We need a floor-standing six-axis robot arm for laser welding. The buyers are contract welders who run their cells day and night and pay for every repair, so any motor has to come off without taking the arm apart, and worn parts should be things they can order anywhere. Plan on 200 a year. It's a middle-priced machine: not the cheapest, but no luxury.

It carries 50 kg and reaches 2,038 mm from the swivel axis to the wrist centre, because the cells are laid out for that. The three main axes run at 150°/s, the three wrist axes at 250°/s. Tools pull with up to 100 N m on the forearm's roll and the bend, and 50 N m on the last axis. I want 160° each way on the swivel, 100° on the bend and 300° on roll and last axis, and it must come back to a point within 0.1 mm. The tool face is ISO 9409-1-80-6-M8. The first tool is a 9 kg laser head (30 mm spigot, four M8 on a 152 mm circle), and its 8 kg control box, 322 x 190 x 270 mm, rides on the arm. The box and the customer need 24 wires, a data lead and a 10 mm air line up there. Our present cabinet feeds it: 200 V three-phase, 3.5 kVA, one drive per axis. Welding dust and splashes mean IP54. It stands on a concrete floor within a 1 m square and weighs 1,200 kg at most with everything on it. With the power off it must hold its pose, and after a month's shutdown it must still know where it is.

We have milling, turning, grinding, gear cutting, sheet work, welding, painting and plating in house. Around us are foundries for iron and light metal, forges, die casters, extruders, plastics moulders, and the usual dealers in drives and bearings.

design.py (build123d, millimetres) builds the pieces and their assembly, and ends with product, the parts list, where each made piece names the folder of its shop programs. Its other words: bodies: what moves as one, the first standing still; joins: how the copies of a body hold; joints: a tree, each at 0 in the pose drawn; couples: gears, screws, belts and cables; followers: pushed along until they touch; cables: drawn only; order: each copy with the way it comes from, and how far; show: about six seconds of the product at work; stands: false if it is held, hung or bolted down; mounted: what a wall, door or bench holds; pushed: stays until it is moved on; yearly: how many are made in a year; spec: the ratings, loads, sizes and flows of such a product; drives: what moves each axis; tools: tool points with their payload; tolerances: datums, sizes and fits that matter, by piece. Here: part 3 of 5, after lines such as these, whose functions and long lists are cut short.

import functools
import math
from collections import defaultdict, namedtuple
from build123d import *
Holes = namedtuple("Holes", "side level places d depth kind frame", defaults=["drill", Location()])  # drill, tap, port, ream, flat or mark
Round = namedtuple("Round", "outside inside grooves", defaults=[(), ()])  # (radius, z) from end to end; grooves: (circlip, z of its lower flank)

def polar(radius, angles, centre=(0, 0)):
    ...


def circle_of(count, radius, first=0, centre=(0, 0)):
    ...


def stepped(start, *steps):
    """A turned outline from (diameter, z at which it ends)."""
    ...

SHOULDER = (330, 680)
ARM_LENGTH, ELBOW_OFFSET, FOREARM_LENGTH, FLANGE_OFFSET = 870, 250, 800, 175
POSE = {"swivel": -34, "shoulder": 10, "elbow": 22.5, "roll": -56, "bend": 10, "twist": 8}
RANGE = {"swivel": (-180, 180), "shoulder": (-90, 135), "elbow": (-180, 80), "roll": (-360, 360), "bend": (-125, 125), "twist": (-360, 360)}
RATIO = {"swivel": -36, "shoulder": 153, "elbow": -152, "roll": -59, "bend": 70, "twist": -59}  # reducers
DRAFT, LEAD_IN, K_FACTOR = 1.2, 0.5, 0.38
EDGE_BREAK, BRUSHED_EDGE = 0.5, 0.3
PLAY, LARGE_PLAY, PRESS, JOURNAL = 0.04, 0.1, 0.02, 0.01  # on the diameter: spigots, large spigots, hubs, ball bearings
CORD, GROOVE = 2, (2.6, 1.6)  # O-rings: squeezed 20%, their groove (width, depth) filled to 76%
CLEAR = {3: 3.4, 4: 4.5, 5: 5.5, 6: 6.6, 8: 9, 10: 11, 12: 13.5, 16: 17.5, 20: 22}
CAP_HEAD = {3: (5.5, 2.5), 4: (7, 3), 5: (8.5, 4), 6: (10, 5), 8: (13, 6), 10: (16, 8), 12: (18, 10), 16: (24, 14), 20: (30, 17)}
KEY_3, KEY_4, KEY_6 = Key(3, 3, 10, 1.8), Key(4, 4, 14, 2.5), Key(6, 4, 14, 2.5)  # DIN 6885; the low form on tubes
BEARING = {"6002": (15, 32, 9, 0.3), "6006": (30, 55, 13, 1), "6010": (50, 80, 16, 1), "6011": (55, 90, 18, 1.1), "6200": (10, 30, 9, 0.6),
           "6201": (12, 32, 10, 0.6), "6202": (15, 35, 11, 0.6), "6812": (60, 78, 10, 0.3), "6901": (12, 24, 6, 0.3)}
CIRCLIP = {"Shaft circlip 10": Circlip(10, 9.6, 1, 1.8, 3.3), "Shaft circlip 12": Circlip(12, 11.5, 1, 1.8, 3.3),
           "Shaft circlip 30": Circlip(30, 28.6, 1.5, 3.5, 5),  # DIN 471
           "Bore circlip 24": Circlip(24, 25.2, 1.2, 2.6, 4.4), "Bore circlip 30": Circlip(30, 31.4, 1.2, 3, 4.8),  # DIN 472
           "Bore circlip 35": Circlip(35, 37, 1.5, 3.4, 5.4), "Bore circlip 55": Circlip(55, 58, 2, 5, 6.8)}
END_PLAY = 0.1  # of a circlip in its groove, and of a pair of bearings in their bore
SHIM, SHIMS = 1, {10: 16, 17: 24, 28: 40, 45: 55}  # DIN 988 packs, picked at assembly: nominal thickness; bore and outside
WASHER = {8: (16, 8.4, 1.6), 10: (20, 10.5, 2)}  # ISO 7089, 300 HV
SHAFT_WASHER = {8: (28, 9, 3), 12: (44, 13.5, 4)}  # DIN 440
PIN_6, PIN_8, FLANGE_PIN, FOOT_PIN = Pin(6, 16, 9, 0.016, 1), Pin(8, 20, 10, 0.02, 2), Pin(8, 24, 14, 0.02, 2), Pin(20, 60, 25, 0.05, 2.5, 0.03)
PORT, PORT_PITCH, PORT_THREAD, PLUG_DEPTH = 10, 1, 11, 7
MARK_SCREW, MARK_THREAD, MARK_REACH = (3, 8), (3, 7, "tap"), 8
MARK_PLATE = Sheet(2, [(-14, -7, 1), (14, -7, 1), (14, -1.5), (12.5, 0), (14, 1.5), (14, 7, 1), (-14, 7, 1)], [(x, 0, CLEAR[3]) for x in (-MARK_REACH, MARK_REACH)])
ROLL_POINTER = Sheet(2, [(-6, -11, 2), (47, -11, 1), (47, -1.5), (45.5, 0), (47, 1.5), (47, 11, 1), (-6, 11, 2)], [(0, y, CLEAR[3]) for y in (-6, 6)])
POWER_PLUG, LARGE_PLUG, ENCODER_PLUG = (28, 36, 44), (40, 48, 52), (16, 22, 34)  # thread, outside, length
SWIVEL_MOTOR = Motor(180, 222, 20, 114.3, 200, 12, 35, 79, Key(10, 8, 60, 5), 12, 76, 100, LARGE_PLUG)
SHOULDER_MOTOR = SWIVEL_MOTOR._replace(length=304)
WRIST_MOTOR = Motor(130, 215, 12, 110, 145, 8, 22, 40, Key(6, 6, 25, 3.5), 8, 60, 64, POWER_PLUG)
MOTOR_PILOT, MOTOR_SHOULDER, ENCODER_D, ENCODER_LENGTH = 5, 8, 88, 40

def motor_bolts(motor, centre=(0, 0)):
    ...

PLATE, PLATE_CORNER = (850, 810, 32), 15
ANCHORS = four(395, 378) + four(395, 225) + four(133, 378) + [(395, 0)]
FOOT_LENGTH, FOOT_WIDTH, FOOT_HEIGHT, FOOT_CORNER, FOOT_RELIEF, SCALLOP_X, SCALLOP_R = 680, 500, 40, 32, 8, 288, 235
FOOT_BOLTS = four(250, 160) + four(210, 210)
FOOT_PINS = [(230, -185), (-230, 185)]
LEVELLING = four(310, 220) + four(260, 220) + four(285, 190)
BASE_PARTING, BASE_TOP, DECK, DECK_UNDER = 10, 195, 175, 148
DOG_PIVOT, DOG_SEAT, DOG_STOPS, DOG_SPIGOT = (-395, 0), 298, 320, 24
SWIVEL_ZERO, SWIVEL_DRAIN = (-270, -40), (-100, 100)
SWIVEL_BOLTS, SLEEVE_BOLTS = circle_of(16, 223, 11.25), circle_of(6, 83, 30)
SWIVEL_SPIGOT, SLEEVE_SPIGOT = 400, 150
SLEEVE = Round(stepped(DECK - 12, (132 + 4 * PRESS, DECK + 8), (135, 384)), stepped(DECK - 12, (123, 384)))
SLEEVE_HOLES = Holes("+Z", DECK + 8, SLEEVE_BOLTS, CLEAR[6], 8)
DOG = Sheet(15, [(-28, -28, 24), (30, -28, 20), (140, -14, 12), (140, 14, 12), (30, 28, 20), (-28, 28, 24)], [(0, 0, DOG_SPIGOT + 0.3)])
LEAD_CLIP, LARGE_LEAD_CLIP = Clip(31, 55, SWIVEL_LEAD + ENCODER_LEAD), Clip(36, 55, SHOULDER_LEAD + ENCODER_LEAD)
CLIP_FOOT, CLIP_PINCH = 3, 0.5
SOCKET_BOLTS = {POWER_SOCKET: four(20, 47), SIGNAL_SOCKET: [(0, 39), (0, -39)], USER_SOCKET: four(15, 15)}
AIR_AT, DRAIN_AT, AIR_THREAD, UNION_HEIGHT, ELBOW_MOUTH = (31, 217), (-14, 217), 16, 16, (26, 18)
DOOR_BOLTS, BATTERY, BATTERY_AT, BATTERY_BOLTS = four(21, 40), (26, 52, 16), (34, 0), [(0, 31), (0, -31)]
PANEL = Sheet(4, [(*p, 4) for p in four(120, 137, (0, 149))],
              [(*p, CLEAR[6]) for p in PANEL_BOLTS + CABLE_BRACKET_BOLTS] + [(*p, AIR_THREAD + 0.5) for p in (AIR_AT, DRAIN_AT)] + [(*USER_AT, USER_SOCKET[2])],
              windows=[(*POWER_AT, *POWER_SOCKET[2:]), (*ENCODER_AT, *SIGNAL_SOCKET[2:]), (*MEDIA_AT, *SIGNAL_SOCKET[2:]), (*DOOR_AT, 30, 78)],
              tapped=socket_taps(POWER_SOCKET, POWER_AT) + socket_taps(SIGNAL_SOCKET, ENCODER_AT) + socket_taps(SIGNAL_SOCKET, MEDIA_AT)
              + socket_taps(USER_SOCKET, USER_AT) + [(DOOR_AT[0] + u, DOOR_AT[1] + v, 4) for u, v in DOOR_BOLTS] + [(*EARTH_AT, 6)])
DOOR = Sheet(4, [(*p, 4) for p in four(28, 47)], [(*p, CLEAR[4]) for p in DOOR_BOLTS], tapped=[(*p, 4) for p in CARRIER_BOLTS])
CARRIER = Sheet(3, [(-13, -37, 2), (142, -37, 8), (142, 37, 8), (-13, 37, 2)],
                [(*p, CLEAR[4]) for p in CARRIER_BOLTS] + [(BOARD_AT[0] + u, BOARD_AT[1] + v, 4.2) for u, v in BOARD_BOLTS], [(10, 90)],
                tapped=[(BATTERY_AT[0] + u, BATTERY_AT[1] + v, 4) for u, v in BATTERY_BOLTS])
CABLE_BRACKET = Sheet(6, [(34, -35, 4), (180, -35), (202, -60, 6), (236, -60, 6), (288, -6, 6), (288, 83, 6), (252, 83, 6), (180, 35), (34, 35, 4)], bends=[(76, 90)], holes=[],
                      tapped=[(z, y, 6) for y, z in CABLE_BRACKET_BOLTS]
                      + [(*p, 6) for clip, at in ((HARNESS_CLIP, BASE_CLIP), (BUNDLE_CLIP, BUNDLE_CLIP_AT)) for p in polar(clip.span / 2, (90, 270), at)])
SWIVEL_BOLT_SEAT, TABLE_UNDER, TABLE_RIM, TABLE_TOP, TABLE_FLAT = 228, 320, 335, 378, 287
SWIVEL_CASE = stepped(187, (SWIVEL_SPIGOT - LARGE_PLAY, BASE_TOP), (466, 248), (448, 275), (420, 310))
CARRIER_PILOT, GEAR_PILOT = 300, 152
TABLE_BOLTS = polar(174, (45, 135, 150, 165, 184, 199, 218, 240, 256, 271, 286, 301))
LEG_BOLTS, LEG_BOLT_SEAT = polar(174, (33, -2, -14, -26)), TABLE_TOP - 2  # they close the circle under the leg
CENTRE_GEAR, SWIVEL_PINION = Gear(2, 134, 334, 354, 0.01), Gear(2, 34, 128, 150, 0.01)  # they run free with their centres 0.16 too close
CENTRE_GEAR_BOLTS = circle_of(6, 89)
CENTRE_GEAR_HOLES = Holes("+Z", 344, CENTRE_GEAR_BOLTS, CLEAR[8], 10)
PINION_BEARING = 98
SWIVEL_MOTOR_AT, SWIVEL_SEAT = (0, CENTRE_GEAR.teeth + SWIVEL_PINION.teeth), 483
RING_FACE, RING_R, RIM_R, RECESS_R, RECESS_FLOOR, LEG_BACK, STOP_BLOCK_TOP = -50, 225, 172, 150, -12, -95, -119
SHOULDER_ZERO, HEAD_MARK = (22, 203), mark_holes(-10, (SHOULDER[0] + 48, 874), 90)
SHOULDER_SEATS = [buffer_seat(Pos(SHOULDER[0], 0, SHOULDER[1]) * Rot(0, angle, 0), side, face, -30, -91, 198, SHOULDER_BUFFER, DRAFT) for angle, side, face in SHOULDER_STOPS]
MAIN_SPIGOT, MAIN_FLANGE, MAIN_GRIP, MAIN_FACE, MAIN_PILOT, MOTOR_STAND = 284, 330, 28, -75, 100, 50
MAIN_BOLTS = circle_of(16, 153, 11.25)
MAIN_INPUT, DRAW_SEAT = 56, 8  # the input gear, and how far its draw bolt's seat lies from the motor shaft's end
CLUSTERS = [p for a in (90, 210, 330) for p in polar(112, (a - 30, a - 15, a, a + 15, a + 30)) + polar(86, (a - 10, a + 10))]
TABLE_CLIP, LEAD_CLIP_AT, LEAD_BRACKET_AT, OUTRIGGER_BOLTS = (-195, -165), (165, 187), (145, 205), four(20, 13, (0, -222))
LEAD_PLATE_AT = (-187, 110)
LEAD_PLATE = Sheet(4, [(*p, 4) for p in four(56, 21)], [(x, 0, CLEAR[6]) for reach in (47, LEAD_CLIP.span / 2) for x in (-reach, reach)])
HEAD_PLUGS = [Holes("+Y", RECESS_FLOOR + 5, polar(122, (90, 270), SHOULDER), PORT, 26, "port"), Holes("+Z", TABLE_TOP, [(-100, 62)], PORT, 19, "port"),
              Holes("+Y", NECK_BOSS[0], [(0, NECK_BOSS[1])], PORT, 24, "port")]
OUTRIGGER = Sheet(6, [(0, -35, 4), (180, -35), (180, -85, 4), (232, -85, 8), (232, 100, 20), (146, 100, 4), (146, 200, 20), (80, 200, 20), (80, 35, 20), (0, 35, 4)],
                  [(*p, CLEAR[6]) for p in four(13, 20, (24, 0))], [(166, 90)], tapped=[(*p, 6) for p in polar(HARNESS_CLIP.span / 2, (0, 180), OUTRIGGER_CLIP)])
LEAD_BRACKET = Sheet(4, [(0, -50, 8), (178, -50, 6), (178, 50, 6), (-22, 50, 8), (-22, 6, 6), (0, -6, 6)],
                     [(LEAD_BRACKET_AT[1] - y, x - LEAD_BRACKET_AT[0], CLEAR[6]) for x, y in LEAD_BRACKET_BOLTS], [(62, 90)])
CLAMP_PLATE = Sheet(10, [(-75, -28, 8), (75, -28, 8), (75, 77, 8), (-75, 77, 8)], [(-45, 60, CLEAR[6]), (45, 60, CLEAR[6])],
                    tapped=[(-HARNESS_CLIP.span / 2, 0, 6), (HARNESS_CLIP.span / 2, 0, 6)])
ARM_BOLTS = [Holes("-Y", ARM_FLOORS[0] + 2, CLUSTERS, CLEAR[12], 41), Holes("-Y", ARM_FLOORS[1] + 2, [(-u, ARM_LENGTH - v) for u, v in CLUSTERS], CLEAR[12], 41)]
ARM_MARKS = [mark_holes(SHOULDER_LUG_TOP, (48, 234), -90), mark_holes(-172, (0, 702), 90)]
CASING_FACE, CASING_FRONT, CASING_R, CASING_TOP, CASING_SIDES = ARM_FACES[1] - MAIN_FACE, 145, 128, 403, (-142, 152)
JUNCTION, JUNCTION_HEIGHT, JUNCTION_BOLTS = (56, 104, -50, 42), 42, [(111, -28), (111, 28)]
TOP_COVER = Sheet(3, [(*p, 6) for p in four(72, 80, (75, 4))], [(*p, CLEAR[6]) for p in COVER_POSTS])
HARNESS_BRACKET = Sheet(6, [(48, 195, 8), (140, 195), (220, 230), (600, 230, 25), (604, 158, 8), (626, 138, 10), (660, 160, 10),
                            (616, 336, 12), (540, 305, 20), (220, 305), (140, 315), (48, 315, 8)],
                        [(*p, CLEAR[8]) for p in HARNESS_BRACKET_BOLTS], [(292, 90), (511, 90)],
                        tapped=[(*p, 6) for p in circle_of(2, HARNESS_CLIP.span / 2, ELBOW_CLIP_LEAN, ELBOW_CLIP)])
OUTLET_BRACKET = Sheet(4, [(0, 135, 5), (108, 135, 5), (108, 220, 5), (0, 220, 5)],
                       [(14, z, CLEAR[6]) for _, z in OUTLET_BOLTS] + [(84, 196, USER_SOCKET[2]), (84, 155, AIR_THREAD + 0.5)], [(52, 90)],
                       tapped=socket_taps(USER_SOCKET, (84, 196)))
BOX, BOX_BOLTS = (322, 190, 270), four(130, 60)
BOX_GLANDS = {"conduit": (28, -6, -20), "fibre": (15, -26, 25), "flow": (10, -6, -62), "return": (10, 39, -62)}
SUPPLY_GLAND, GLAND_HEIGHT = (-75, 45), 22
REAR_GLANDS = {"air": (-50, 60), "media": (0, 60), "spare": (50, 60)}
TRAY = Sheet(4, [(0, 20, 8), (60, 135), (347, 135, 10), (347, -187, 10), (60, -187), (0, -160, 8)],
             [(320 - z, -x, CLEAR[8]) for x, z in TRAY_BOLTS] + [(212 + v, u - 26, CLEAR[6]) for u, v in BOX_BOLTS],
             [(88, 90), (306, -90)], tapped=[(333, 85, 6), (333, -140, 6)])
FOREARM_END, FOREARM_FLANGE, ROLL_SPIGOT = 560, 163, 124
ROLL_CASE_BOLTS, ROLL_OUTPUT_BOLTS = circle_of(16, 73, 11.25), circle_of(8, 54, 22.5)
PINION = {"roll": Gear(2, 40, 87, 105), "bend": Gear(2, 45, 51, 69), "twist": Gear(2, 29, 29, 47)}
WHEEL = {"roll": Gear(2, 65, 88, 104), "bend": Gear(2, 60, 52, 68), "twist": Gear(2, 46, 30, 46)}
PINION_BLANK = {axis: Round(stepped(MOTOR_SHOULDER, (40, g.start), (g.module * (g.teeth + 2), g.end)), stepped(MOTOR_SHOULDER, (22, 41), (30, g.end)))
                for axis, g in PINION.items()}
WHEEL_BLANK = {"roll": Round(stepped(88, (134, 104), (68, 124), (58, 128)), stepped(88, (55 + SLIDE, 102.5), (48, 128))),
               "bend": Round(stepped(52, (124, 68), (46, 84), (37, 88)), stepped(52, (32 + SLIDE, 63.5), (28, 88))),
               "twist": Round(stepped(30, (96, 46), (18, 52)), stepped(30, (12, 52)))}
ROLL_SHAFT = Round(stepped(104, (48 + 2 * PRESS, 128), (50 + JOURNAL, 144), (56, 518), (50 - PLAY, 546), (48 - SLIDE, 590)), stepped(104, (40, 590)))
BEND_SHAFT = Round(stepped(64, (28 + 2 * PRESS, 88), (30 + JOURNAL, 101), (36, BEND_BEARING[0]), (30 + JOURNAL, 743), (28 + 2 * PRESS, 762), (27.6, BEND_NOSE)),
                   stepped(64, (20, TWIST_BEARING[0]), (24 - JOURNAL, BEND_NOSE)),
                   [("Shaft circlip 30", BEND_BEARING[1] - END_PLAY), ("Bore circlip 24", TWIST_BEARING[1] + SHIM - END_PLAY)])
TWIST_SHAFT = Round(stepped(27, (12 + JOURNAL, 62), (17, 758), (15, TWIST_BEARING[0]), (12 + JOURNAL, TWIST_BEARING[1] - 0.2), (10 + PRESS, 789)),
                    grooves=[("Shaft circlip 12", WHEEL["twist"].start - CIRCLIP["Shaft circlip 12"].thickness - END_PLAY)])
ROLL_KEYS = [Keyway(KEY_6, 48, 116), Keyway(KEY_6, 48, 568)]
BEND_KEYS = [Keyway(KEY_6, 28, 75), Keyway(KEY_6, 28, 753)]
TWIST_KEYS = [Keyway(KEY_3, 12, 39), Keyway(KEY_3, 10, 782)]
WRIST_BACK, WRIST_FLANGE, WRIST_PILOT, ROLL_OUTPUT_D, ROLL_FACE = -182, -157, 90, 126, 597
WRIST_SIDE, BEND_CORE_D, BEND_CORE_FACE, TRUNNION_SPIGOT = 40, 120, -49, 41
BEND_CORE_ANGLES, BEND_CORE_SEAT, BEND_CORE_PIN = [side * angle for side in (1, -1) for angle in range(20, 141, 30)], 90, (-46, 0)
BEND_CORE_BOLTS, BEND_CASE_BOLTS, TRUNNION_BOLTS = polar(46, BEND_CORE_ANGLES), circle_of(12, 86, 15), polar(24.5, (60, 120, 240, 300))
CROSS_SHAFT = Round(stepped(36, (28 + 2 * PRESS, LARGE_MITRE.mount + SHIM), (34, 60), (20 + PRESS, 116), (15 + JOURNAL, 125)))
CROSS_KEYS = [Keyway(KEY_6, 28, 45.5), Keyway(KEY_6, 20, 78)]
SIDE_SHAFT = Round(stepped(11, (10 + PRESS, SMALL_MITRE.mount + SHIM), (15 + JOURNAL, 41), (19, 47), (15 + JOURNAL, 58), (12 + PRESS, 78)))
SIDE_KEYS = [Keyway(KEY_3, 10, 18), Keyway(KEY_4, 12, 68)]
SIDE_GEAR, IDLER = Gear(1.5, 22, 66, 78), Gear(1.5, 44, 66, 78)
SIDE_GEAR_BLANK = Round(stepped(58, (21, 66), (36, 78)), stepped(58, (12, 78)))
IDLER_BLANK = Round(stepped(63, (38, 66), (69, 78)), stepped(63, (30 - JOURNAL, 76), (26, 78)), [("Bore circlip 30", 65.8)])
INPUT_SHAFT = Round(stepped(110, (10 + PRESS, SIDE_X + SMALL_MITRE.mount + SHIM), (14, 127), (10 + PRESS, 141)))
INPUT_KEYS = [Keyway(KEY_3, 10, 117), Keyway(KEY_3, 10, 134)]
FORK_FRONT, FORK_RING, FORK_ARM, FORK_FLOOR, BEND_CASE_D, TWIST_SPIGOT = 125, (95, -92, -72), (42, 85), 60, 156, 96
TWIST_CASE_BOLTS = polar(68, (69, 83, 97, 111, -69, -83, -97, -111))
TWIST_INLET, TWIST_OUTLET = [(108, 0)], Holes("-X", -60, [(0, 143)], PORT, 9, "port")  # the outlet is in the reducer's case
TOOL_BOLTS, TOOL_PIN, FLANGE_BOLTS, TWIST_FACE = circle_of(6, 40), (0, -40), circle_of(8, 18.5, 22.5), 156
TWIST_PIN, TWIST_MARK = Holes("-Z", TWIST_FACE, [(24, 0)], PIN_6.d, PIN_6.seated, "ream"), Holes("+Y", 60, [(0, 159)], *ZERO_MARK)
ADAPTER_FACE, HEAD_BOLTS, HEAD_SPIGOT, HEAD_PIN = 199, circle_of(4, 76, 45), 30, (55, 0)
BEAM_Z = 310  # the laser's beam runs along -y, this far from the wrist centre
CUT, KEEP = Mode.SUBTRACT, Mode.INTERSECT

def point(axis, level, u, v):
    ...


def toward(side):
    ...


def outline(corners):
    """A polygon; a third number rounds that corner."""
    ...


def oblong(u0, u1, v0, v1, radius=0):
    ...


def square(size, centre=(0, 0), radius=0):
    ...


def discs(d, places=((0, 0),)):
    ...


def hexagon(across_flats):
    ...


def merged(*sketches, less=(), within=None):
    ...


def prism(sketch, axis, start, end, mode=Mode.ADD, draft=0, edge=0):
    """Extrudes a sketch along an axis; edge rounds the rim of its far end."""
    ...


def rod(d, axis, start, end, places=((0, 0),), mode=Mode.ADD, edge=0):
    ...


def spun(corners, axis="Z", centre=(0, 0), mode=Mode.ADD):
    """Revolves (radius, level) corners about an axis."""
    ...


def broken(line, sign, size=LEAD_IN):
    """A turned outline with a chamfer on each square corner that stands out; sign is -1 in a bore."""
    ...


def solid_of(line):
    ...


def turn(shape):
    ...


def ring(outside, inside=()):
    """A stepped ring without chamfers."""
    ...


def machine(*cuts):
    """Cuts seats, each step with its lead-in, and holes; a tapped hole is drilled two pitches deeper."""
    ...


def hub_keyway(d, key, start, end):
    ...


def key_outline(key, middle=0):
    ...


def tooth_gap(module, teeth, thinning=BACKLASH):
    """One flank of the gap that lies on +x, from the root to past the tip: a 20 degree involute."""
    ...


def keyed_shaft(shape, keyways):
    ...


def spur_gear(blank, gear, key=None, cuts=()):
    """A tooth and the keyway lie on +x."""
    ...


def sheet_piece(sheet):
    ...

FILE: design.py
def make_roll_pinion():
    return spur_gear(PINION_BLANK["roll"], PINION["roll"], WRIST_MOTOR.key)


def make_roll_wheel():
    return spur_gear(WHEEL_BLANK["roll"], WHEEL["roll"], ROLL_KEYS[0].key)


def make_bend_pinion():
    return spur_gear(PINION_BLANK["bend"], PINION["bend"], WRIST_MOTOR.key)


def make_bend_wheel():
    return spur_gear(WHEEL_BLANK["bend"], WHEEL["bend"], BEND_KEYS[0].key)


def make_twist_pinion():
    return spur_gear(PINION_BLANK["twist"], PINION["twist"], WRIST_MOTOR.key)


def make_twist_wheel():
    return spur_gear(WHEEL_BLANK["twist"], WHEEL["twist"], TWIST_KEYS[0].key)


def make_roll_shaft():
    return keyed_shaft(ROLL_SHAFT, ROLL_KEYS)


def make_bend_shaft():
    return keyed_shaft(BEND_SHAFT, BEND_KEYS)


def make_twist_shaft():
    return keyed_shaft(TWIST_SHAFT, TWIST_KEYS)


def make_cross_shaft():
    return keyed_shaft(CROSS_SHAFT, CROSS_KEYS)


def make_side_shaft():
    return keyed_shaft(SIDE_SHAFT, SIDE_KEYS)


def make_input_shaft():
    return keyed_shaft(INPUT_SHAFT, INPUT_KEYS)


def make_side_gear():
    return spur_gear(SIDE_GEAR_BLANK, SIDE_GEAR, KEY_4)


def make_idler_gear():
    return spur_gear(IDLER_BLANK, IDLER)


def make_stop_dog():
    return sheet_piece(DOG)


def make_connector_panel():
    return sheet_piece(PANEL)


def make_battery_door():
    return sheet_piece(DOOR)


def make_battery_carrier():
    return sheet_piece(CARRIER)


def make_cable_bracket():
    return sheet_piece(CABLE_BRACKET)


def make_lead_plate():
    return sheet_piece(LEAD_PLATE)


def make_outrigger():
    return sheet_piece(OUTRIGGER)


def make_lead_bracket():
    return sheet_piece(LEAD_BRACKET)


def make_clamp_plate():
    return sheet_piece(CLAMP_PLATE)


def make_mark_plate():
    return sheet_piece(MARK_PLATE)


def make_roll_pointer():
    return sheet_piece(ROLL_POINTER)


def make_top_cover():
    return sheet_piece(TOP_COVER)


def make_harness_bracket():
    return sheet_piece(HARNESS_BRACKET)


def make_outlet_bracket():
    return sheet_piece(OUTLET_BRACKET)


def make_box_tray():
    with BuildPart() as piece:
        add(sheet_piece(TRAY))
        sides = [f for f in piece.faces() if f.area > TRAY.thickness * f.outer_wire().length / 2]
        edges = [e for f in sides for e in f.outer_wire().edges()]
        fillet([e for e in edges if edges.count(e) == 1], BRUSHED_EDGE)
    return piece.part


# ================================================================ bought parts
@functools.cache
def cap_screw(d, length):
    head, key = CAP_HEAD[d]
    with BuildPart() as piece:
        ring([(d / 2 - 0.5, -length), (d / 2, 0.5 - length), (d / 2, 0), (head / 2, 0), (head / 2, 0.9 * d), (head / 2 - 0.09 * d, d)])
        prism(hexagon(key), "Z", 0.45 * d, d, CUT)
    return piece.part


def hex_bolt(d, length):
    with BuildPart() as piece:
        rod(d, "Z", -length, 0)
        prism(hexagon(1.5 * d), "Z", 0, 0.625 * d)
    return piece.part


def grease_plug():
    """DIN 906; its taper thread is drawn plain."""
    with BuildPart() as piece:
        ring(broken(stepped(-PLUG_DEPTH, (PORT, 1)), 1))
        prism(hexagon(5), "Z", -3, 1, CUT)
    return piece.part


def hex_nut(d, height):
    with BuildPart() as piece:
        prism(merged(hexagon(max(1.5 * d, 10)), less=[discs(d)]), "Z", 0, height)
    return piece.part

def locating_pin(pin, diamond=True):
    """A diamond pin's free end is relieved along x, toward the spigot or round pin beside it"""
    flank = [(pin.land / 2, pin.d / 2), (0.4 * pin.d, 0), (pin.land / 2, -pin.d / 2), (pin.d, -pin.d), (pin.d, pin.d)]
    with BuildPart() as piece:
        turn(Round(stepped(0, (pin.d + pin.tight, pin.seated), (pin.d - pin.play, pin.length))))
        for angle in (0, 180) if diamond else ():
            prism(Rot(0, 0, angle) * outline(flank), "Z", pin.seated, pin.length, CUT)
    return piece.part


def bush(outside, bore, start, end):
    with BuildPart() as piece:
        ring(stepped(start, (outside, end)), stepped(start, (bore, end)) if bore else ())
    return piece.part


def plain_round(outside, inside=()):
    with BuildPart() as piece:
        ring(outside, inside)
    return piece.part


def lip_seal(outside, shaft, start, end):
    """The lip is drawn free, smaller than its shaft."""
    return plain_round(stepped(start, (outside, end)), [(shaft / 2 + 0.5, start), (shaft / 2 - 0.07 * (outside - shaft), (start + end) / 2), (shaft / 2 + 0.5, end)])


def o_ring(bore, z):
    """Drawn free, on the floor of its groove in a spigot."""
    with BuildPart() as piece:
        revolve(Plane.XZ * discs(CORD, [(bore / 2 - GROOVE[1] + CORD / 2, z)]), Axis.Z)
    return piece.part


def o_ring_groove(bore, z):
    revolve(Plane.XZ * oblong(bore / 2 - GROOVE[1], bore / 2, z - GROOVE[0] / 2, z + GROOVE[0] / 2), Axis.Z, mode=CUT)


def circlip(name):
    """Drawn seated, with its gap and eyes on +x."""
    clip = CIRCLIP[name]
    out = math.copysign(1, clip.d - clip.groove)
    eye = clip.groove / 2 + out * clip.lug / 2
    eyes = polar(eye, [side * math.degrees(0.8 * clip.lug / eye) for side in (1, -1)])
    inner, outer = sorted((clip.groove, clip.groove + 2 * out * clip.band))
    band = merged(discs(outer), less=[discs(inner), outline([(0, 0), *((3 * x, 3 * y) for x, y in eyes)])])
    with BuildPart() as piece:
        prism(merged(band, discs(clip.lug - 0.2, eyes), less=[discs(0.45 * clip.lug, eyes)]), "Z", 0, clip.thickness)
    return piece.part


def washer(outside, bore, thickness):
    return bush(outside, bore, 0, thickness)


def shim(bore):
    return washer(SHIMS[bore] - 0.1, bore + 0.1, SHIM)


def stop_buffer(buffer):
    with BuildPart() as piece:
        rod(buffer.d, "Z", 0, buffer.height, edge=3)
        rod(buffer.stud, "Z", 0, -buffer.reach)
    return piece.part


def parallel_key(key):
    with BuildPart() as piece:
        prism(key_outline(key), "X", 0, key.height)
    return piece.part


def bearing_ring(number, part):
    """The inner ring carries the balls, drawn as one band that runs in the outer ring's groove."""
    bore, outside, width, corner = BEARING[number]
    seat, skin = ([(d / 2, z, corner) for z in (0, width)] for d in (bore, outside))
    land, track = bore + 0.32 * (outside - bore), bore + 0.7 * (outside - bore)

    def band(gap):
        return stepped(0, (land + gap, width / 4 - gap / 2), (track + gap, 3 * width / 4 + gap / 2), (land + gap, width))

    groove = stepped(0, (land, width / 4 - PLAY / 2), (land - 2, 3 * width / 4 + PLAY / 2), (land, width))
    return plain_round(*{"inner": (band(0), seat), "outer": (skin, band(PLAY)), "bare inner": (groove, seat),
                         "balls": (stepped(width / 4, (track, 3 * width / 4)), stepped(width / 4, (land - 2 + PLAY, 3 * width / 4)))}[part])


def motor_sizes(motor):
    """Where stator and brake end, and the bearings' bore and places; z runs from the flange to the encoder."""
    brake_end = motor.length - ENCODER_LENGTH
    return brake_end - motor.brake, brake_end, motor.shaft + 8, (2, brake_end - motor.brake - 14)


def motor_stator(motor):
    end, _, journal, (front, rear) = motor_sizes(motor)
    half, notch = motor.square / 2, motor.circle / 8 ** 0.5 - 1.3 * motor.bolt
    corners = [Rot(0, 0, a) * oblong(notch, 200, notch, 200, motor.bolt) for a in range(0, 360, 90)]
    flutes = [Rot(0, 0, a) * oblong(half - 6, 200, v - half / 12, v + half / 12, 2) for a in range(0, 360, 90) for v in (-0.38 * half, 0.38 * half)]
    with BuildPart() as piece:
        prism(merged(square(motor.square, radius=1.6 * motor.bolt), less=[discs(CLEAR[motor.bolt], motor_bolts(motor))]), "Z", 0, motor.flange)
        prism(merged(square(motor.square - 2), less=corners + flutes), "Z", motor.flange, end)
        rod(motor.pilot - PLAY, "Z", -MOTOR_PILOT, 0)
        o_ring_groove(motor.pilot, -MOTOR_PILOT / 2)
        spun(solid_of(stepped(-MOTOR_PILOT, (journal + 14, 0), (journal + 8, front - PLAY), (journal + 22 + PLAY, front + 10 + PLAY), (journal + 8, front + 13),
                              (motor.rotor + 1.6, rear - 3), (journal + 8, rear - PLAY), (journal + 22 + PLAY, rear + 10 + PLAY), (journal + 8, end))), mode=CUT)
    return piece.part


def motor_rotor(motor):
    end, brake_end, journal, (front, rear) = motor_sizes(motor)
    with BuildPart() as piece:
        ring(stepped(-motor.reach, (motor.shaft, -MOTOR_SHOULDER), (journal + 2, front - PLAY), (journal - PLAY, front + 10 + PLAY), (journal + 4, front + 15),
                     (motor.rotor, rear - 5), (journal + 4, rear - PLAY), (journal - PLAY, rear + 10 + PLAY), (journal + 4, end + 4),
                     (motor.rotor, end + 9), (20, brake_end + 10), (50, brake_end + 12)))  # shaft, magnets, brake disc, code disc
        prism(key_outline(motor.key, 3 + motor.key.length / 2 - motor.reach), "X", 0, motor.shaft / 2 + motor.key.height - motor.key.sunk)
        rod(motor.end_screw, "Z", -motor.reach, 24 - motor.reach, mode=CUT)
    return piece.part


def power_socket_at(motor):
    return motor.square / 2 + 22, 0, motor_sizes(motor)[0] + 24


def encoder_socket_at(motor):
    return ENCODER_D / 2 + 10, 0, motor.length - 18


def motor_brake(motor):
    start, end, _, _ = motor_sizes(motor)
    half, (x, _, z) = motor.square / 2 - 2, power_socket_at(motor)
    slots = [oblong(v - 1.5, v + 1.5, s * (ENCODER_D / 2 + 3), s * 200) for v in range(-42, 43, 7) for s in (1, -1) if abs(v) < half / 2]
    slots += [oblong(-200, 12 - half, v - 1.5, v + 1.5) for v in range(-28, 29, 7) if abs(v) < half / 3]
    with BuildPart() as piece:
        rod(2 * half, "Z", start, end, edge=5)
        prism(merged(*slots), "Z", end, end - 0.55 * motor.brake, CUT)
        rod(15, "Z", start + 14, end, circle_of(4, half - 5, 45), CUT)
        rod(9, "Z", start + 13, start + 20, circle_of(4, half - 6, 45))  # heads of the tie bolts
        prism(oblong(-25, 25, z - 23, z + 25, 5), "X", half - 14, x, edge=3)
        rod(motor.plug[0], "X", x, x + 12, [(0, z)])
        spun(solid_of(stepped(start, (motor.rotor + 4, start + 9.3), (24, end))), mode=CUT)
    return piece.part


def motor_encoder(motor):
    start, (x, _, z) = motor.length - ENCODER_LENGTH, encoder_socket_at(motor)
    with BuildPart() as piece:
        rod(ENCODER_D, "Z", start, start + 14)
        prism(outline([(*p, 10) for p in circle_of(8, ENCODER_D / 2, 22.5)]), "Z", start + 14, motor.length, draft=8, edge=3)
        prism(oblong(-16, 16, z - 15, z + 14, 3), "X", 25, x)
        rod(ENCODER_PLUG[0], "X", x, x + 10, [(0, z)])
        rod(60, "Z", start, start + 30, mode=CUT)
    return piece.part


def motor_balls(motor):
    journal = motor_sizes(motor)[2]
    return bush(journal + 22, journal, 0, 10)


def motor_seal(motor):
    journal = motor_sizes(motor)[2]
    return lip_seal(journal + 14, journal + 2, -MOTOR_PILOT, 0)


def encoder_board(motor):
    return bush(60, 0, motor.length - 26, motor.length - 24.4)


def cable_plug(thread, outside, length):
    return plain_round(stepped(0, (outside, 15), (outside - 6, length - 12), (outside - 2, length - 4), (outside - 8, length)), stepped(0, (thread, 13), (thread / 2 + 1, length)))


def unit_part(outside, inside, *holes, key=None, groove=None):
    """A ring of a bought reducer; holes are (diameter, places, from, to)."""
    with BuildPart() as piece:
        ring(outside, inside)
        for d, places, start, end in holes:
            rod(d, "Z", start, end, places, CUT)
        if key:
            hub_keyway(*key)
        if groove:
            o_ring_groove(*groove)
    return piece.part


TAPS = {"swivel carrier": (16, TABLE_BOLTS + LEG_BOLTS, TABLE_UNDER, 292), "swivel input": (8, CENTRE_GEAR_BOLTS, CENTRE_GEAR.start, 318),
        "main carrier": (12, CLUSTERS, MAIN_FACE, MAIN_FACE + 24), "roll output": (8, ROLL_OUTPUT_BOLTS, ROLL_FACE, 581),
        "twist output": (6, FLANGE_BOLTS, TWIST_FACE, 144)}
O_RING = {"swivel case": (SWIVEL_SPIGOT, BASE_TOP - 4), "swivel carrier": (CARRIER_PILOT, TABLE_UNDER + 2.5), "main case": (MAIN_SPIGOT, 6),
          "main carrier": (MAIN_PILOT, MAIN_FACE - 2.5), "roll case": (ROLL_SPIGOT, FOREARM_END - 5)}


def swivel_case():
    pockets = merged(*(Rot(0, 0, 11.25 + 22.5 * k) * oblong(211.5, 260, -15, 15, 11) for k in range(len(SWIVEL_BOLTS))))
    with BuildPart() as piece:
        ring(broken(SWIVEL_CASE, 1, 1), stepped(187, (370, 225), (386, 275), (370, 298), (392, 310)))
        o_ring_groove(*O_RING["swivel case"])
        prism(pockets, "Z", SWIVEL_BOLT_SEAT, 280, CUT)
        rod(CLEAR[12], "Z", BASE_TOP, SWIVEL_BOLT_SEAT, SWIVEL_BOLTS, CUT)
    return piece.part


def swivel_carrier():
    with BuildPart() as piece:
        ring(stepped(192, (370 - PLAY, 225 + PLAY), (386 - PLAY, 275 - PLAY), (370 - PLAY, 311), (394, TABLE_UNDER), (CARRIER_PILOT - LARGE_PLAY, 325)),
             stepped(192, (170, 225), (184, 275), (170, 314), (210, TABLE_UNDER), (280, 325)))
        o_ring_groove(*O_RING["swivel carrier"])
        rod(16, "Z", *TAPS["swivel carrier"][2:], TABLE_BOLTS + LEG_BOLTS, CUT)
    return piece.part


def swivel_input():
    return unit_part(stepped(200, (170 - PLAY, 225 + PLAY), (184 - PLAY, 275 - PLAY), (170 - PLAY, 316), (200, CENTRE_GEAR.start), (GEAR_PILOT - PLAY, 341)),
                     stepped(200, (141, 341)), TAPS["swivel input"])


def main_case():
    return unit_part(broken(stepped(-70, (MAIN_SPIGOT, -MAIN_GRIP), (MAIN_FLANGE, 0), (MAIN_SPIGOT - PLAY, 12)), 1, 1),
                     stepped(-70, (274, -60), (256, -45), (268, -10), (256, 12)), (CLEAR[12], MAIN_BOLTS, -MAIN_GRIP, 0), groove=O_RING["main case"])


def main_carrier():
    return unit_part(stepped(MAIN_FACE - 5, (MAIN_PILOT - PLAY, MAIN_FACE), (256 - PLAY, -45 + PLAY), (268 - PLAY, -10 - PLAY), (256 - PLAY, 12)),
                     stepped(MAIN_FACE - 5, (88, -66), (MAIN_INPUT, 12)), TAPS["main carrier"], groove=O_RING["main carrier"])


def main_input(motor):
    """The input gear comes loose with its reducer, and is drawn onto the motor's shaft by a bolt; its teeth are left off"""
    end, tip = MOTOR_STAND - MOTOR_SHOULDER, MOTOR_STAND - motor.reach
    return unit_part(stepped(-60, (MAIN_INPUT - 1, end)), stepped(-60, (22, tip - DRAW_SEAT), (CLEAR[motor.end_screw], tip - 1), (motor.shaft, end)),
                     key=(motor.shaft, motor.key, tip - 1, end))


def roll_case():
    return unit_part(broken(stepped(550, (ROLL_SPIGOT - PLAY, FOREARM_END), (161, 578)), 1), stepped(550, (106, 562), (120, 570), (106, 573), (120, 578)),
                     (CLEAR[6], ROLL_CASE_BOLTS, FOREARM_END, 578), groove=O_RING["roll case"])


def roll_output():
    return unit_part(stepped(551, (106 - PLAY, 562 + PLAY), (120 - PLAY, 570 - PLAY), (106 - PLAY, 579), (ROLL_OUTPUT_D - PLAY, ROLL_FACE)),
                     stepped(551, (66, 562), (76, 578), (66, ROLL_FACE)), TAPS["roll output"])


def roll_input():
    return unit_part(stepped(548, (66 - PLAY, 562 + PLAY), (76 - PLAY, 578 - PLAY), (66 - PLAY, 592)), stepped(548, (48, 592)), key=(48, KEY_6, 548, 592))


def bend_case():
    return unit_part(broken(stepped(54, (BEND_CASE_D - PLAY, 92), (190, 100), (140 - PLAY, 104)), 1),
                     stepped(54, (138, 61), (BEND_CORE_D, 70), (136, 90), (BEND_CORE_D, 101), (47, 104)),
                     (CLEAR[6], BEND_CASE_BOLTS, 92, 100), (18, polar(46, [a + POSE["bend"] for a in BEND_CORE_ANGLES]), 101, 104))


def bend_core():
    return unit_part(stepped(-BEND_CORE_FACE, (BEND_CORE_D - PLAY, 70 + PLAY), (136 - PLAY, 90 - PLAY), (BEND_CORE_D - PLAY, 100)),
                     stepped(-BEND_CORE_FACE, (46, 72), (56, 88), (46, 100)), (CLEAR[10], BEND_CORE_BOLTS, -BEND_CORE_FACE, 100),
                     (18, BEND_CORE_BOLTS, BEND_CORE_SEAT, 100), (PIN_8.d, [BEND_CORE_PIN], -BEND_CORE_FACE, 12 - BEND_CORE_FACE))


def bend_input():
    return unit_part(stepped(60, (46 - PLAY, 72 + PLAY), (56 - PLAY, 88 - PLAY), (46 - PLAY, 106)), stepped(60, (20, 106)), key=(20, KEY_6, 60, 106))


def twist_case():
    with BuildPart() as piece:
        ring(broken(stepped(121, (TWIST_SPIGOT - PLAY, FORK_FRONT), (122, 152)), 1))
        prism(merged(discs(150), less=[discs(CLEAR[6], TWIST_CASE_BOLTS)], within=outline([(-62, -30), (0, -115), (62, -30), (62, 30), (0, 115), (-62, 30)])), "Z", FORK_FRONT, 135)
        spun(solid_of(stepped(121, (86, 130), (100, 142), (86, 146), (100, 152))), mode=CUT)
        machine(Holes("-X", -61, TWIST_OUTLET.places, 15, 1, "flat"), TWIST_OUTLET._replace(kind="flat"), Holes("-X", -52, [(0, 144)], 3, 10))
    return piece.part


def twist_output():
    return unit_part(stepped(122, (86 - PLAY, 130 + PLAY), (100 - PLAY, 142 - PLAY), (86 - PLAY, 152), (60 - PLAY, TWIST_FACE)),
                     stepped(122, (26, 130), (34, 137), (26, 142), (0, TWIST_FACE)), TAPS["twist output"], (6, TWIST_PIN.places, TWIST_FACE - 9, TWIST_FACE))


def twist_input():
    return unit_part(stepped(127, (26 - PLAY, 130 + PLAY), (34 - PLAY, 137 - PLAY), (26 - PLAY, 141)), stepped(127, (10, 141)), key=(10, KEY_3, 127, 141))


def mitre_gear(gear):
    """The cones' apex is the origin; a tooth and the keyway lie on +x."""
    pitch, root2 = gear.module * gear.teeth / 2, math.sqrt(2)
    toe, tip, root = 1 - gear.face / (pitch * root2), gear.module / root2, 1.6 * gear.module / root2
    flank = tooth_gap(gear.module, gear.teeth * root2)
    heel = [Vector(x / root2, y, 2 * pitch - x / root2) for x, y in [(x, -y) for x, y in flank] + flank[::-1]]
    with BuildPart() as piece:
        spun([(gear.bore / 2, toe * (pitch + root)), (toe * (pitch - root), toe * (pitch + root)), (toe * (pitch + tip), toe * (pitch - tip)), (pitch + tip, pitch - tip),
              (pitch - 2 * root, pitch + 2 * root), (gear.hub / 2, pitch + 2 * root), (gear.hub / 2, gear.mount), (gear.bore / 2, gear.mount)])
        gap = loft([Face(Wire.make_polygon([p * k for p in heel])) for k in (toe - 0.1, 1.1)], ruled=True, mode=Mode.PRIVATE)
        with PolarLocations(0, gear.teeth, 180 / gear.teeth):
            add(gap, mode=CUT)
        hub_keyway(gear.bore, gear.key, 0, gear.mount)
    return piece.part


def pipe_clip(clip):
    """DIN 1593 saddle: the pipe runs along y, and its feet stand on z = 0."""
    radius, half = clip.bore / 2, clip.span / 2 + 10
    with BuildPart() as piece:
        prism(merged(oblong(-radius - 3, radius + 3, -30, clip_axis(clip) + radius + 3, radius + 2.9), oblong(-half, half, 0, CLIP_FOOT),
                     less=[discs(clip.bore, [(0, clip_axis(clip))]), oblong(-radius, radius, -1, clip_axis(clip)), oblong(-50, 50, -40, 0)]), "Y", -12, 12)
        rod(CLEAR[6], "Z", 0, CLIP_FOOT, polar(clip.span / 2, (0, 180)), CUT)
    return piece.part


def clip_axis(clip):
    return clip.bore / 2 - CLIP_PINCH


def clip_liner(clip):
    """Drawn free: the clip squeezes its wall by a sixth. It is slit, and opens round a finished harness."""
    inside = clip.bundle / 2
    with BuildPart() as piece:
        ring(stepped(-12, (clip.bundle + 1.2 * (clip.bore - clip.bundle), 12)), [(inside + 1.5, -12), (inside, -4), (inside, 4), (inside + 1.5, 12)])
        prism(oblong(0, clip.bore, -0.3, 0.3), "Z", -12, 12, CUT)
    return piece.part


def end_bush(outside, bore):
    """Covers the edge of a tube that ends at z = 0."""
    with BuildPart() as piece:
        spun([(bore / 2 + 0.2, -10), (bore / 2 + 0.2, 0), (outside / 2, 0), (outside / 2, 3, 1), (bore / 2 - 2, 3, 2.5), (bore / 2 - 2, -10, 1)])
    return piece.part


def panel_socket(socket):
    width, height, inner_width, inner_height = socket
    body = discs(inner_width - 1) if width == height else oblong(0.5 - inner_width / 2, inner_width / 2 - 0.5, 0.5 - inner_height / 2, inner_height / 2 - 0.5, 4)
    with BuildPart() as piece:
        prism(merged(oblong(-width / 2, width / 2, -height / 2, height / 2, 5), less=[discs(CLEAR[4], SOCKET_BOLTS[socket])]), "Z", 0, 4)
        prism(body, "Z", -18, 24)
        prism(discs(inner_width - 6) if width == height else oblong(3 - inner_width / 2, inner_width / 2 - 3, 3 - inner_height / 2, inner_height / 2 - 3, 2), "Z", 12, 24, CUT)
    return piece.part


def air_union():
    with BuildPart() as piece:
        prism(hexagon(24), "Z", 0, UNION_HEIGHT)
        rod(AIR_THREAD, "Z", -20, 0)
        rod(10, "Z", -20, UNION_HEIGHT, mode=CUT)
    return piece.part


def tube_elbow():
    """Its body swivels on the thread; the tube leaves along +x."""
    reach, height = ELBOW_MOUTH
    with BuildPart() as piece:
        rod(PORT, "Z", -PLUG_DEPTH, 2)
        prism(hexagon(19), "Z", 2, 7)
        rod(18, "Z", 7, height + 11, edge=3)
        rod(16, "X", 0, reach, [(0, height)])
        rod(6, "Z", -PLUG_DEPTH, height, mode=CUT)
        rod(10, "X", -4, reach, [(0, height)], CUT)
    return piece.part


def battery_pack():
    with BuildPart() as piece:
        prism(merged(oblong(-8, 8, -37, 37, 4), less=[discs(CLEAR[4], BATTERY_BOLTS)]), "Z", 0, 3)
        prism(oblong(-BATTERY[0] / 2, BATTERY[0] / 2, -BATTERY[1] / 2, BATTERY[1] / 2, 4), "Z", 0, BATTERY[2], edge=3)
    return piece.part


def junction_block():
    with BuildPart() as piece:
        prism(oblong(*JUNCTION, 4), "Z", CASING_TOP, CASING_TOP + JUNCTION_HEIGHT, edge=2)
        prism(merged(oblong(90, 119, -38, 38, 4), less=[discs(CLEAR[6], JUNCTION_BOLTS)]), "Z", CASING_TOP, CASING_TOP + 3)
    return piece.part


def head_box():
    length, width, height = BOX
    with BuildPart() as piece:
        prism(oblong(-length / 2, length / 2, -width / 2, width / 2, 5), "Z", 0, height, edge=4)
        prism(oblong(-60, 70, 60, 170, 4), "X", length / 2, length / 2 + 34, edge=3)  # gas valves
        rod(26, "X", -length / 2, -length / 2 - GLAND_HEIGHT, list(REAR_GLANDS.values()))
        rod(24, "X", length / 2, length / 2 + GLAND_HEIGHT, [SUPPLY_GLAND])
        for d, *at in BOX_GLANDS.values():
            prism(Pos(*at) * hexagon(d + 12), "Z", height, height + GLAND_HEIGHT, edge=2)
        seam = length / 2 - 12  # the front panel and its screws
        prism(merged(square(600), less=[oblong(1 - width / 2, width / 2 - 1, -1, height - 1, 4)]), "X", seam, seam + 1.5, CUT)
        for side in (1, -1):
            rod(8, "Y", side * width / 2, side * (width / 2 + 2.5), [(seam - 9, 118)], edge=1.5)
        rod(6, "Z", 0, 14, BOX_BOLTS, CUT)
    return piece.part


def laser_head():
    """Mounting plate, mirror block, collimator with the fibre socket, camera, focusing lens, cross-jet and wire nozzle."""
    with BuildPart() as piece:
        prism(merged(square(132, radius=12), less=[discs(CLEAR[8], HEAD_BOLTS), Pos(*HEAD_PIN) * oblong(-5, 5, -3, 3, 2)]), "Z", ADAPTER_FACE, ADAPTER_FACE + 12)
        rod(HEAD_SPIGOT - PLAY, "Z", ADAPTER_FACE, ADAPTER_FACE - 6, edge=LEAD_IN)  # the spigot centres it, a dowel in the slot sets its turn
        prism(oblong(-38, 38, -42, 42, 6), "Z", ADAPTER_FACE + 12, BEAM_Z - 50)
        prism(oblong(-42, 42, -70, 250, 8), "Z", BEAM_Z - 56, BEAM_Z - 42)
        prism(square(88, (0, BEAM_Z), 6), "Y", -45, 95, edge=4)
        spun(solid_of([(22, -185), (30, -170), *stepped(-170, (62, -128), (76, -112), (66, -60), (78, 110), (64, 215), (74, 240), (56, 300), (38, 345), (26, 410))[1:]]), "Y", (0, BEAM_Z))
        prism(oblong(-34, 34, -150, -132, 4), "Z", BEAM_Z - 62, BEAM_Z + 48)
        prism(oblong(-26, 26, 20, 80, 5), "Z", BEAM_Z, BEAM_Z + 100, edge=3)
        rod(36, "Y", 70, 190, [(0, BEAM_Z + 72)])
        prism(square(46, (0, BEAM_Z + 72), 4), "Y", 190, 262, edge=3)
        spun(solid_of(stepped(262, (36, 375), (42, 410))), "Y", (0, BEAM_Z + 72))  # the conduit's gland
        spun(solid_of([(2, -215), (7, -185), (7, -60), (11, -60), (11, 25)]), "Y", (0, BEAM_Z + 72))
        rod(46, "X", 30, 104, [(-92, BEAM_Z - 12)], edge=3)  # seam sensor
        prism(oblong(36, 68, 72, 160, 4), "Z", BEAM_Z - 80, BEAM_Z - 10, edge=3)  # gas manifold
        prism(oblong(-44, 44, 205, 330, 4), "Z", BEAM_Z - 92, BEAM_Z - 36, edge=3)  # terminal box
        rod(14, "X", -46, 46, [(140, BEAM_Z), (185, BEAM_Z)])
    return piece.part


# ================================================================ where everything goes, in the order of assembly
BASE = Pos(0, 0, PLATE[2]) * Rot(0, 0, 180)
HEAD = BASE * Rot(0, 0, POSE["swivel"])
ARM = HEAD * Pos(SHOULDER[0], 0, SHOULDER[1]) * Rot(0, POSE["shoulder"], 0)
UPPER = ARM * Pos(0, 0, ARM_LENGTH) * Rot(0, POSE["elbow"], 0)
WRIST = UPPER * Pos(FOREARM_LENGTH, 0, ELBOW_OFFSET) * Rot(POSE["roll"], 0, 0)
FORK = WRIST * Rot(0, POSE["bend"], 0)
TOOL = FORK * Rot(POSE["twist"], 0, 0)
FRAME = {"base": BASE, "head": HEAD, "lower arm": ARM, "upper arm": UPPER, "wrist": WRIST, "fork": FORK, "tool": TOOL}
places, bodies, joins, order, joints, couples = defaultdict(list), defaultdict(list), [], [], [], []


def on(frame, side, level=0, at=(0, 0)):
    """A frame on a face of a link, its z pointing out of that side."""
    return frame * Plane(point(side, level, *at), x_dir=point(side, 0, 1, 0), z_dir=toward(side)).location


def spot(frame, *at):
    return [round(v, 4) for v in (frame * Pos(*at)).position]


def way(frame, *along):
    return [round(v, 7) for v in ((frame * Pos(*along)).position - frame.position).normalized()]


def moves(frame, *legs):
    return [[math.hypot(*leg) * v for v in way(frame, *leg)] for leg in legs]


def spin(angle):
    return Rot(0, 0, angle)


def lift(z):
    return Pos(0, 0, z)


def copy_of(name, body, place):
    places[name].append(place)
    bodies[body].append(f"{name}-{len(places[name])}")
    return bodies[body][-1]


def step(copies, frame, travel):
    """They come in along the frame's z; a negative travel is from below."""
    order.append({"put": copies, "from": way(frame, 0, 0, travel), "travel": abs(travel)})
    return copies


def put(name, body, place, travel, join=None, to=None):
    copy = step([copy_of(name, body, place)], place, travel)[0]
    if join:
        joins.append([copy, to, join])
    return copy


def put_all(name, body, frame, side, level, centres, travel):
    return step([copy_of(name, body, on(frame, side, level, at)) for at in centres], on(frame, side), travel)


def screws(d, length, body, frame, side, level, centres):
    return put_all(f"Screw M{d}x{length}", body, frame, side, level, centres, length + 10)


def plugs(body, frame, *sets):
    for holes in sets:
        put_all("Grease plug", body, frame, holes.side, holes.level, holes.places, 20)


def built_aside(name, first, frame, travel):
    """Makes a group of the steps from first on, and puts it in."""
    order[first:] = [{"group": name, "steps": [{"put": order[first]["put"]}, *order[first + 1:]]}]
    step(["@" + name], frame, travel)


def hinge(name, parent, moves, frame, **words):
    joints.append({"name": name, "type": "hinge", "on": parent, "moves": moves, "at": spot(frame, 0, 0, 0), "axis": way(frame, 0, 0, 1), **words})


def axis_joint(name, parent, moves, frame):
    hinge(name, parent, moves, frame, range=[end - POSE[name] for end in RANGE[name]])


def geared(name, parent, frame, drive, ratio, between, **words):
    hinge(name, parent, name, frame)
    couples.append({"follows": name, "drive": drive, "ratio": ratio, "between": between, **words})


def bearing(number, place, travel, inner, outer):
    """inner and outer: each ring's body, and the copy that it is pressed on or in, unless it slides."""
    rings = step([copy_of(f"Bearing {number} {part} ring", body, place) for part, (body, *_) in (("inner", inner), ("outer", outer))], place, travel)
    joins.extend([copy, *seat, "press"] for copy, (_, *seat) in zip(rings, (inner, outer)) if seat)


def fit_circlip(shape, body, frame, travel, seat, play=END_PLAY, groove=0):
    name, z = shape.grooves[groove]
    put(name, body, frame * lift(z + play), travel, "snap", seat)


def fit_dowel(size, body, frame, travel, seat):
    """m6 in an H7 hole; drawn at the hole's size"""
    put("Dowel " + size, body, frame, travel, "press", seat)


def fit_diamond(pin, body, frame, level, at, seat):
    """Pressed into the face at that level, with its relief toward the frame's axis."""
    place = frame * Pos(*at, level - pin.seated) * spin(math.degrees(math.atan2(at[1], at[0])))
    put(f"Diamond pin {pin.d}x{pin.length}", body, place, pin.seated + 10, "press", seat)


def fit_key(keyway, body, frame, shaft):
    key, d, middle = keyway
    copy = copy_of(f"Key {key.width}x{key.height}x{key.length}", body, frame * Pos(d / 2 - key.sunk, 0, middle))
    step([copy], on(frame, "+X"), 5)
    joins.append([copy, shaft, "press"])  # tapped tight into its keyway; drawn at its nominal width


def reducer(name, frame, travel, parts):
    return step([copy_of(f"{name} reducer {part}", body, frame * spin(angle)) for part, (body, angle) in parts.items()], frame, travel)


def washered_screws(d, length, body, frame, side, level, centres):
    put_all(f"Washer M{d}", body, frame, side, level, centres, 10)
    screws(d, length, body, frame, side, level + WASHER[d][2], centres)


def meshed(angle, teeth, line, mate_teeth):
    """The angle of a mate's tooth, from a gear's tooth and the direction to the mate."""
    return line + 180 + 180 / mate_teeth - (angle - line) * teeth / mate_teeth


def fit_motor(kind, motor, axis, body, frame, key_angle, pinion=None, balls=()):
    rotor, first = axis + " rotor", len(order)
    carriers = [*balls, rotor, rotor]
    step([*(copy_of(f"{kind} motor {part}", body, frame) for part in ("stator", "brake", "encoder", "encoder board", "seal", "O-ring")),
          copy_of(f"{kind} motor rotor", rotor, frame * spin(key_angle)),
          *(copy_of(f"{kind} motor bearing", carrier, frame * lift(z)) for carrier, z in zip(carriers, motor_sizes(motor)[3]))], frame, 200)
    shaft = frame * spin(key_angle) * Rot(180, 0, 0)
    if pinion:
        start = len(order)
        put(pinion, rotor, shaft, 90)
        if axis == "swivel":
            bearing("6011", shaft * lift(PINION_BEARING), -120, (rotor, pinion + "-1"), (body,))
            built_aside("swivel pinion", start, shaft, 90)
        put(f"Shaft washer M{motor.end_screw}", rotor, shaft * lift(motor.reach + 1), 100)
    else:
        put(kind + " reducer input", rotor, frame * lift(-MOTOR_STAND), -90)
    seat = 1 + SHAFT_WASHER[motor.end_screw][2] if pinion else DRAW_SEAT
    put(f"Screw M{motor.end_screw}x25 with thread lock", rotor, shaft * lift(motor.reach + seat), 130)
    built_aside(axis + " motor", first, frame, 200)
    screws(motor.bolt, {12: 40, 8: 25}[motor.bolt], body, frame, "+Z", motor.flange, motor_bolts(motor))
    plug = "Large motor power plug" if motor.plug == LARGE_PLUG else "Motor power plug"
    for name, (x, y, z) in ((plug, power_socket_at(motor)), ("Encoder plug", encoder_socket_at(motor))):
        put(name, body, on(frame, "+X", x, (y, z)), 15)
    return frame


def fit_socket(name, socket, body, frame):
    put(name, body, frame, 30)
    screws(4, 8, body, frame, "+Z", 4, SOCKET_BOLTS[socket])


def fit_air_port(name, body, frame):
    put(name, body, frame, 25)
    put("Air union nut", body, frame * lift(-PANEL.thickness - 8), -14)


def fit_clip(name, clip, body, frame, screw=10):
    liner, = step([copy_of(name + " liner", body, on(frame, "+Y", 0, (0, clip_axis(clip))))], frame, 20)
    put(name, body, frame, 50, "clamp", liner)
    screws(6, screw, body, frame, "+Z", CLIP_FOOT, polar(clip.span / 2, (0, 180)))


def fit_mark(body, frame, holes):
    (u, v), (u0, v0) = holes.places
    middle, notch = point("Y", holes.level, (u + u0) / 2, (v + v0) / 2), point("Y", 0, u - u0, v - v0)
    put("Mark plate", body, frame * Plane(middle, x_dir=notch, z_dir=toward(holes.side)).location, 10)
    screws(*MARK_SCREW, body, frame, holes.side, holes.level + MARK_PLATE.thickness, holes.places)


# floor plate and base
order.append({"put": [copy_of("Floor plate", "base", BASE)]})
anchors = put_all("Anchor stud", "base", BASE, "+Z", 28, ANCHORS, 70)  # they run on 125 into the concrete, bonded
put_all("Washer M16", "base", BASE, "+Z", 0, ANCHORS, 40)
put_all("Nut M16", "base", BASE, "+Z", 3, ANCHORS, 40)
put("Base dowel", "base", on(BASE, "+Z", -FOOT_PIN.seated, FOOT_PINS[0]), 40, "press", "Floor plate-1")
fit_diamond(FOOT_PIN, "base", BASE, 0, FOOT_PINS[1], "Floor plate-1")
DRAIN_FRAME = on(BASE, "-Z", DECK_UNDER, SWIVEL_DRAIN) * spin(160)
first = len(order)
put("Base", "base", BASE, 1)
put("Grease elbow", "base", DRAIN_FRAME, 15)
built_aside("base", first, BASE, 60)
put_all("Washer M20", "base", BASE, "+Z", FOOT_HEIGHT - 1, FOOT_BOLTS, 20)
screws(20, 70, "base", BASE, "+Z", FOOT_HEIGHT + 2, FOOT_BOLTS)
put_all("Nut M20", "base", BASE, "+Z", FOOT_HEIGHT, LEVELLING, 20)
put_all("Levelling bolt", "base", BASE, "+Z", 90, LEVELLING, 100)
first = len(order)
put("Sleeve flange", "base", BASE, 1)
put("Cable sleeve", "base", BASE, 30, "press", "Sleeve flange-1")
for side, (_, z) in (("-Z", SLEEVE.outside[0]), ("+Z", SLEEVE.outside[-1])):
    put("Sleeve grommet", "base", on(BASE, side, z), 15, "press", "Cable sleeve-1")
built_aside("cable sleeve", first, BASE, 40)
screws(6, 20, "base", BASE, "+Z", SLEEVE_HOLES.level, SLEEVE_BOLTS)
DOG_FRAME = on(BASE, "+Z", DOG_SEAT, DOG_PIVOT)
put("Stop dog", "stop dog", DOG_FRAME, 40)
put("Dog bush", "base", on(DOG_FRAME, "-Z", 20), -40)
screws(12, 55, "base", DOG_FRAME, "+Z", 20, [(0, 0)])

# swivel
CENTRE_ANGLE = meshed(0, SWIVEL_PINION.teeth, -90, CENTRE_GEAR.teeth)
reducer("Swivel", BASE, 220, {"case": ("base", 0), "seal": ("base", 0), "case O-ring": ("base", 0), "carrier": ("head", POSE["swivel"]), "carrier O-ring": ("head", 0),
                              "input": ("centre gear", POSE["swivel"] + CENTRE_ANGLE)})
screws(12, 55, "base", BASE, "+Z", SWIVEL_BOLT_SEAT, SWIVEL_BOLTS)
put("Centre gear", "centre gear", HEAD * spin(CENTRE_ANGLE), 70)
screws(8, 20, "centre gear", HEAD * spin(CENTRE_ANGLE), "+Z", CENTRE_GEAR_HOLES.level, CENTRE_GEAR_BOLTS)
first = len(order)
put("Turning head", "head", HEAD, 1)
put("Sleeve seal", "head", HEAD * lift(360), -80, "press", "Turning head-1")
built_aside("turning head", first, HEAD, 120)
screws(16, 60, "head", HEAD, "+Z", TABLE_TOP - 18, TABLE_BOLTS)
for x, y in LEG_BOLTS:  # in from the side of the leg; a ratchet head tightens them
    order.append({"put": [copy_of("Screw M16x80", "head", HEAD * Pos(x, y, LEG_BOLT_SEAT))], "path": moves(HEAD, (0, 0, 85), (0, 200 if y > 0 else -200, 0))})
motor_frame = {"swivel": fit_motor("Swivel", SWIVEL_MOTOR, "swivel", "head", on(HEAD, "+Z", SWIVEL_SEAT, SWIVEL_MOTOR_AT) * spin(180), 180, "Swivel pinion")}
axis_joint("swivel", "base", "head", BASE * lift(250))
hinge("stop dog", "base", "stop dog", DOG_FRAME * lift(7), range=[-22, 22])
geared("centre gear", "head", HEAD * lift(250), "swivel", RATIO["swivel"], ["Swivel reducer input-1", "Swivel reducer carrier-1"], unit=True)

geared("swivel rotor", "head", motor_frame["swivel"] * lift(50), "centre gear", -CENTRE_GEAR.teeth / SWIVEL_PINION.teeth, ["Swivel pinion-1", "Centre gear-1"])

# shoulder
SHOULDER_FRAME = on(HEAD, "+Y", RING_FACE, SHOULDER)
reducer("Shoulder", SHOULDER_FRAME, -80, {"case": ("head", 0), "seal": ("head", 0), "case O-ring": ("head", 0), "carrier": ("lower arm", 180 + POSE["shoulder"]),
                                          "carrier O-ring": ("lower arm", 0)})
screws(12, 45, "head", SHOULDER_FRAME, "-Z", -MAIN_GRIP, MAIN_BOLTS)
plugs("head", HEAD, *HEAD_PLUGS)
fit_mark("head", HEAD, HEAD_MARK)
put("Lead bracket", "head", on(HEAD, "+Z", TABLE_TOP, LEAD_BRACKET_AT) * spin(-90), 20)
LEAD_FRAME = on(HEAD, "+Z", TABLE_TOP + LEAD_BRACKET.thickness, LEAD_CLIP_AT) * spin(-90)
fit_clip("Large lead clip", LARGE_LEAD_CLIP, "head", LEAD_FRAME, screw=16)
PLATE_FRAME = on(HEAD, "+Z", TABLE_TOP + LEAD_PLATE.thickness, LEAD_PLATE_AT) * spin(90)
put("Lead plate", "head", PLATE_FRAME * lift(-LEAD_PLATE.thickness), 20)
screws(6, 16, "head", PLATE_FRAME, "+Z", 0, [hole[:2] for hole in LEAD_PLATE.holes[:2]])
fit_clip("Lead clip", LEAD_CLIP, "head", PLATE_FRAME, screw=16)
motor_frame["shoulder"] = fit_motor("Shoulder", SHOULDER_MOTOR, "shoulder", "head", SHOULDER_FRAME * lift(MOTOR_STAND) * spin(90), 0)
for seat in SHOULDER_SEATS:
    put("Large stop buffer", "head", HEAD * seat.frame, 20)
first = len(order)
put("Lower arm", "lower arm", ARM, 1)
for holes in ARM_MARKS:
    fit_mark("lower arm", ARM, holes)
built_aside("lower arm", first, SHOULDER_FRAME, -250)
screws(12, 60, "lower arm", ARM, *ARM_BOLTS[0][:3])
axis_joint("shoulder", "head", "lower arm", SHOULDER_FRAME * lift(-MAIN_GRIP))
geared("shoulder rotor", "head", SHOULDER_FRAME * lift(100), "shoulder", RATIO["shoulder"], ["Shoulder reducer input-1", "Shoulder reducer carrier-1"], unit=True)
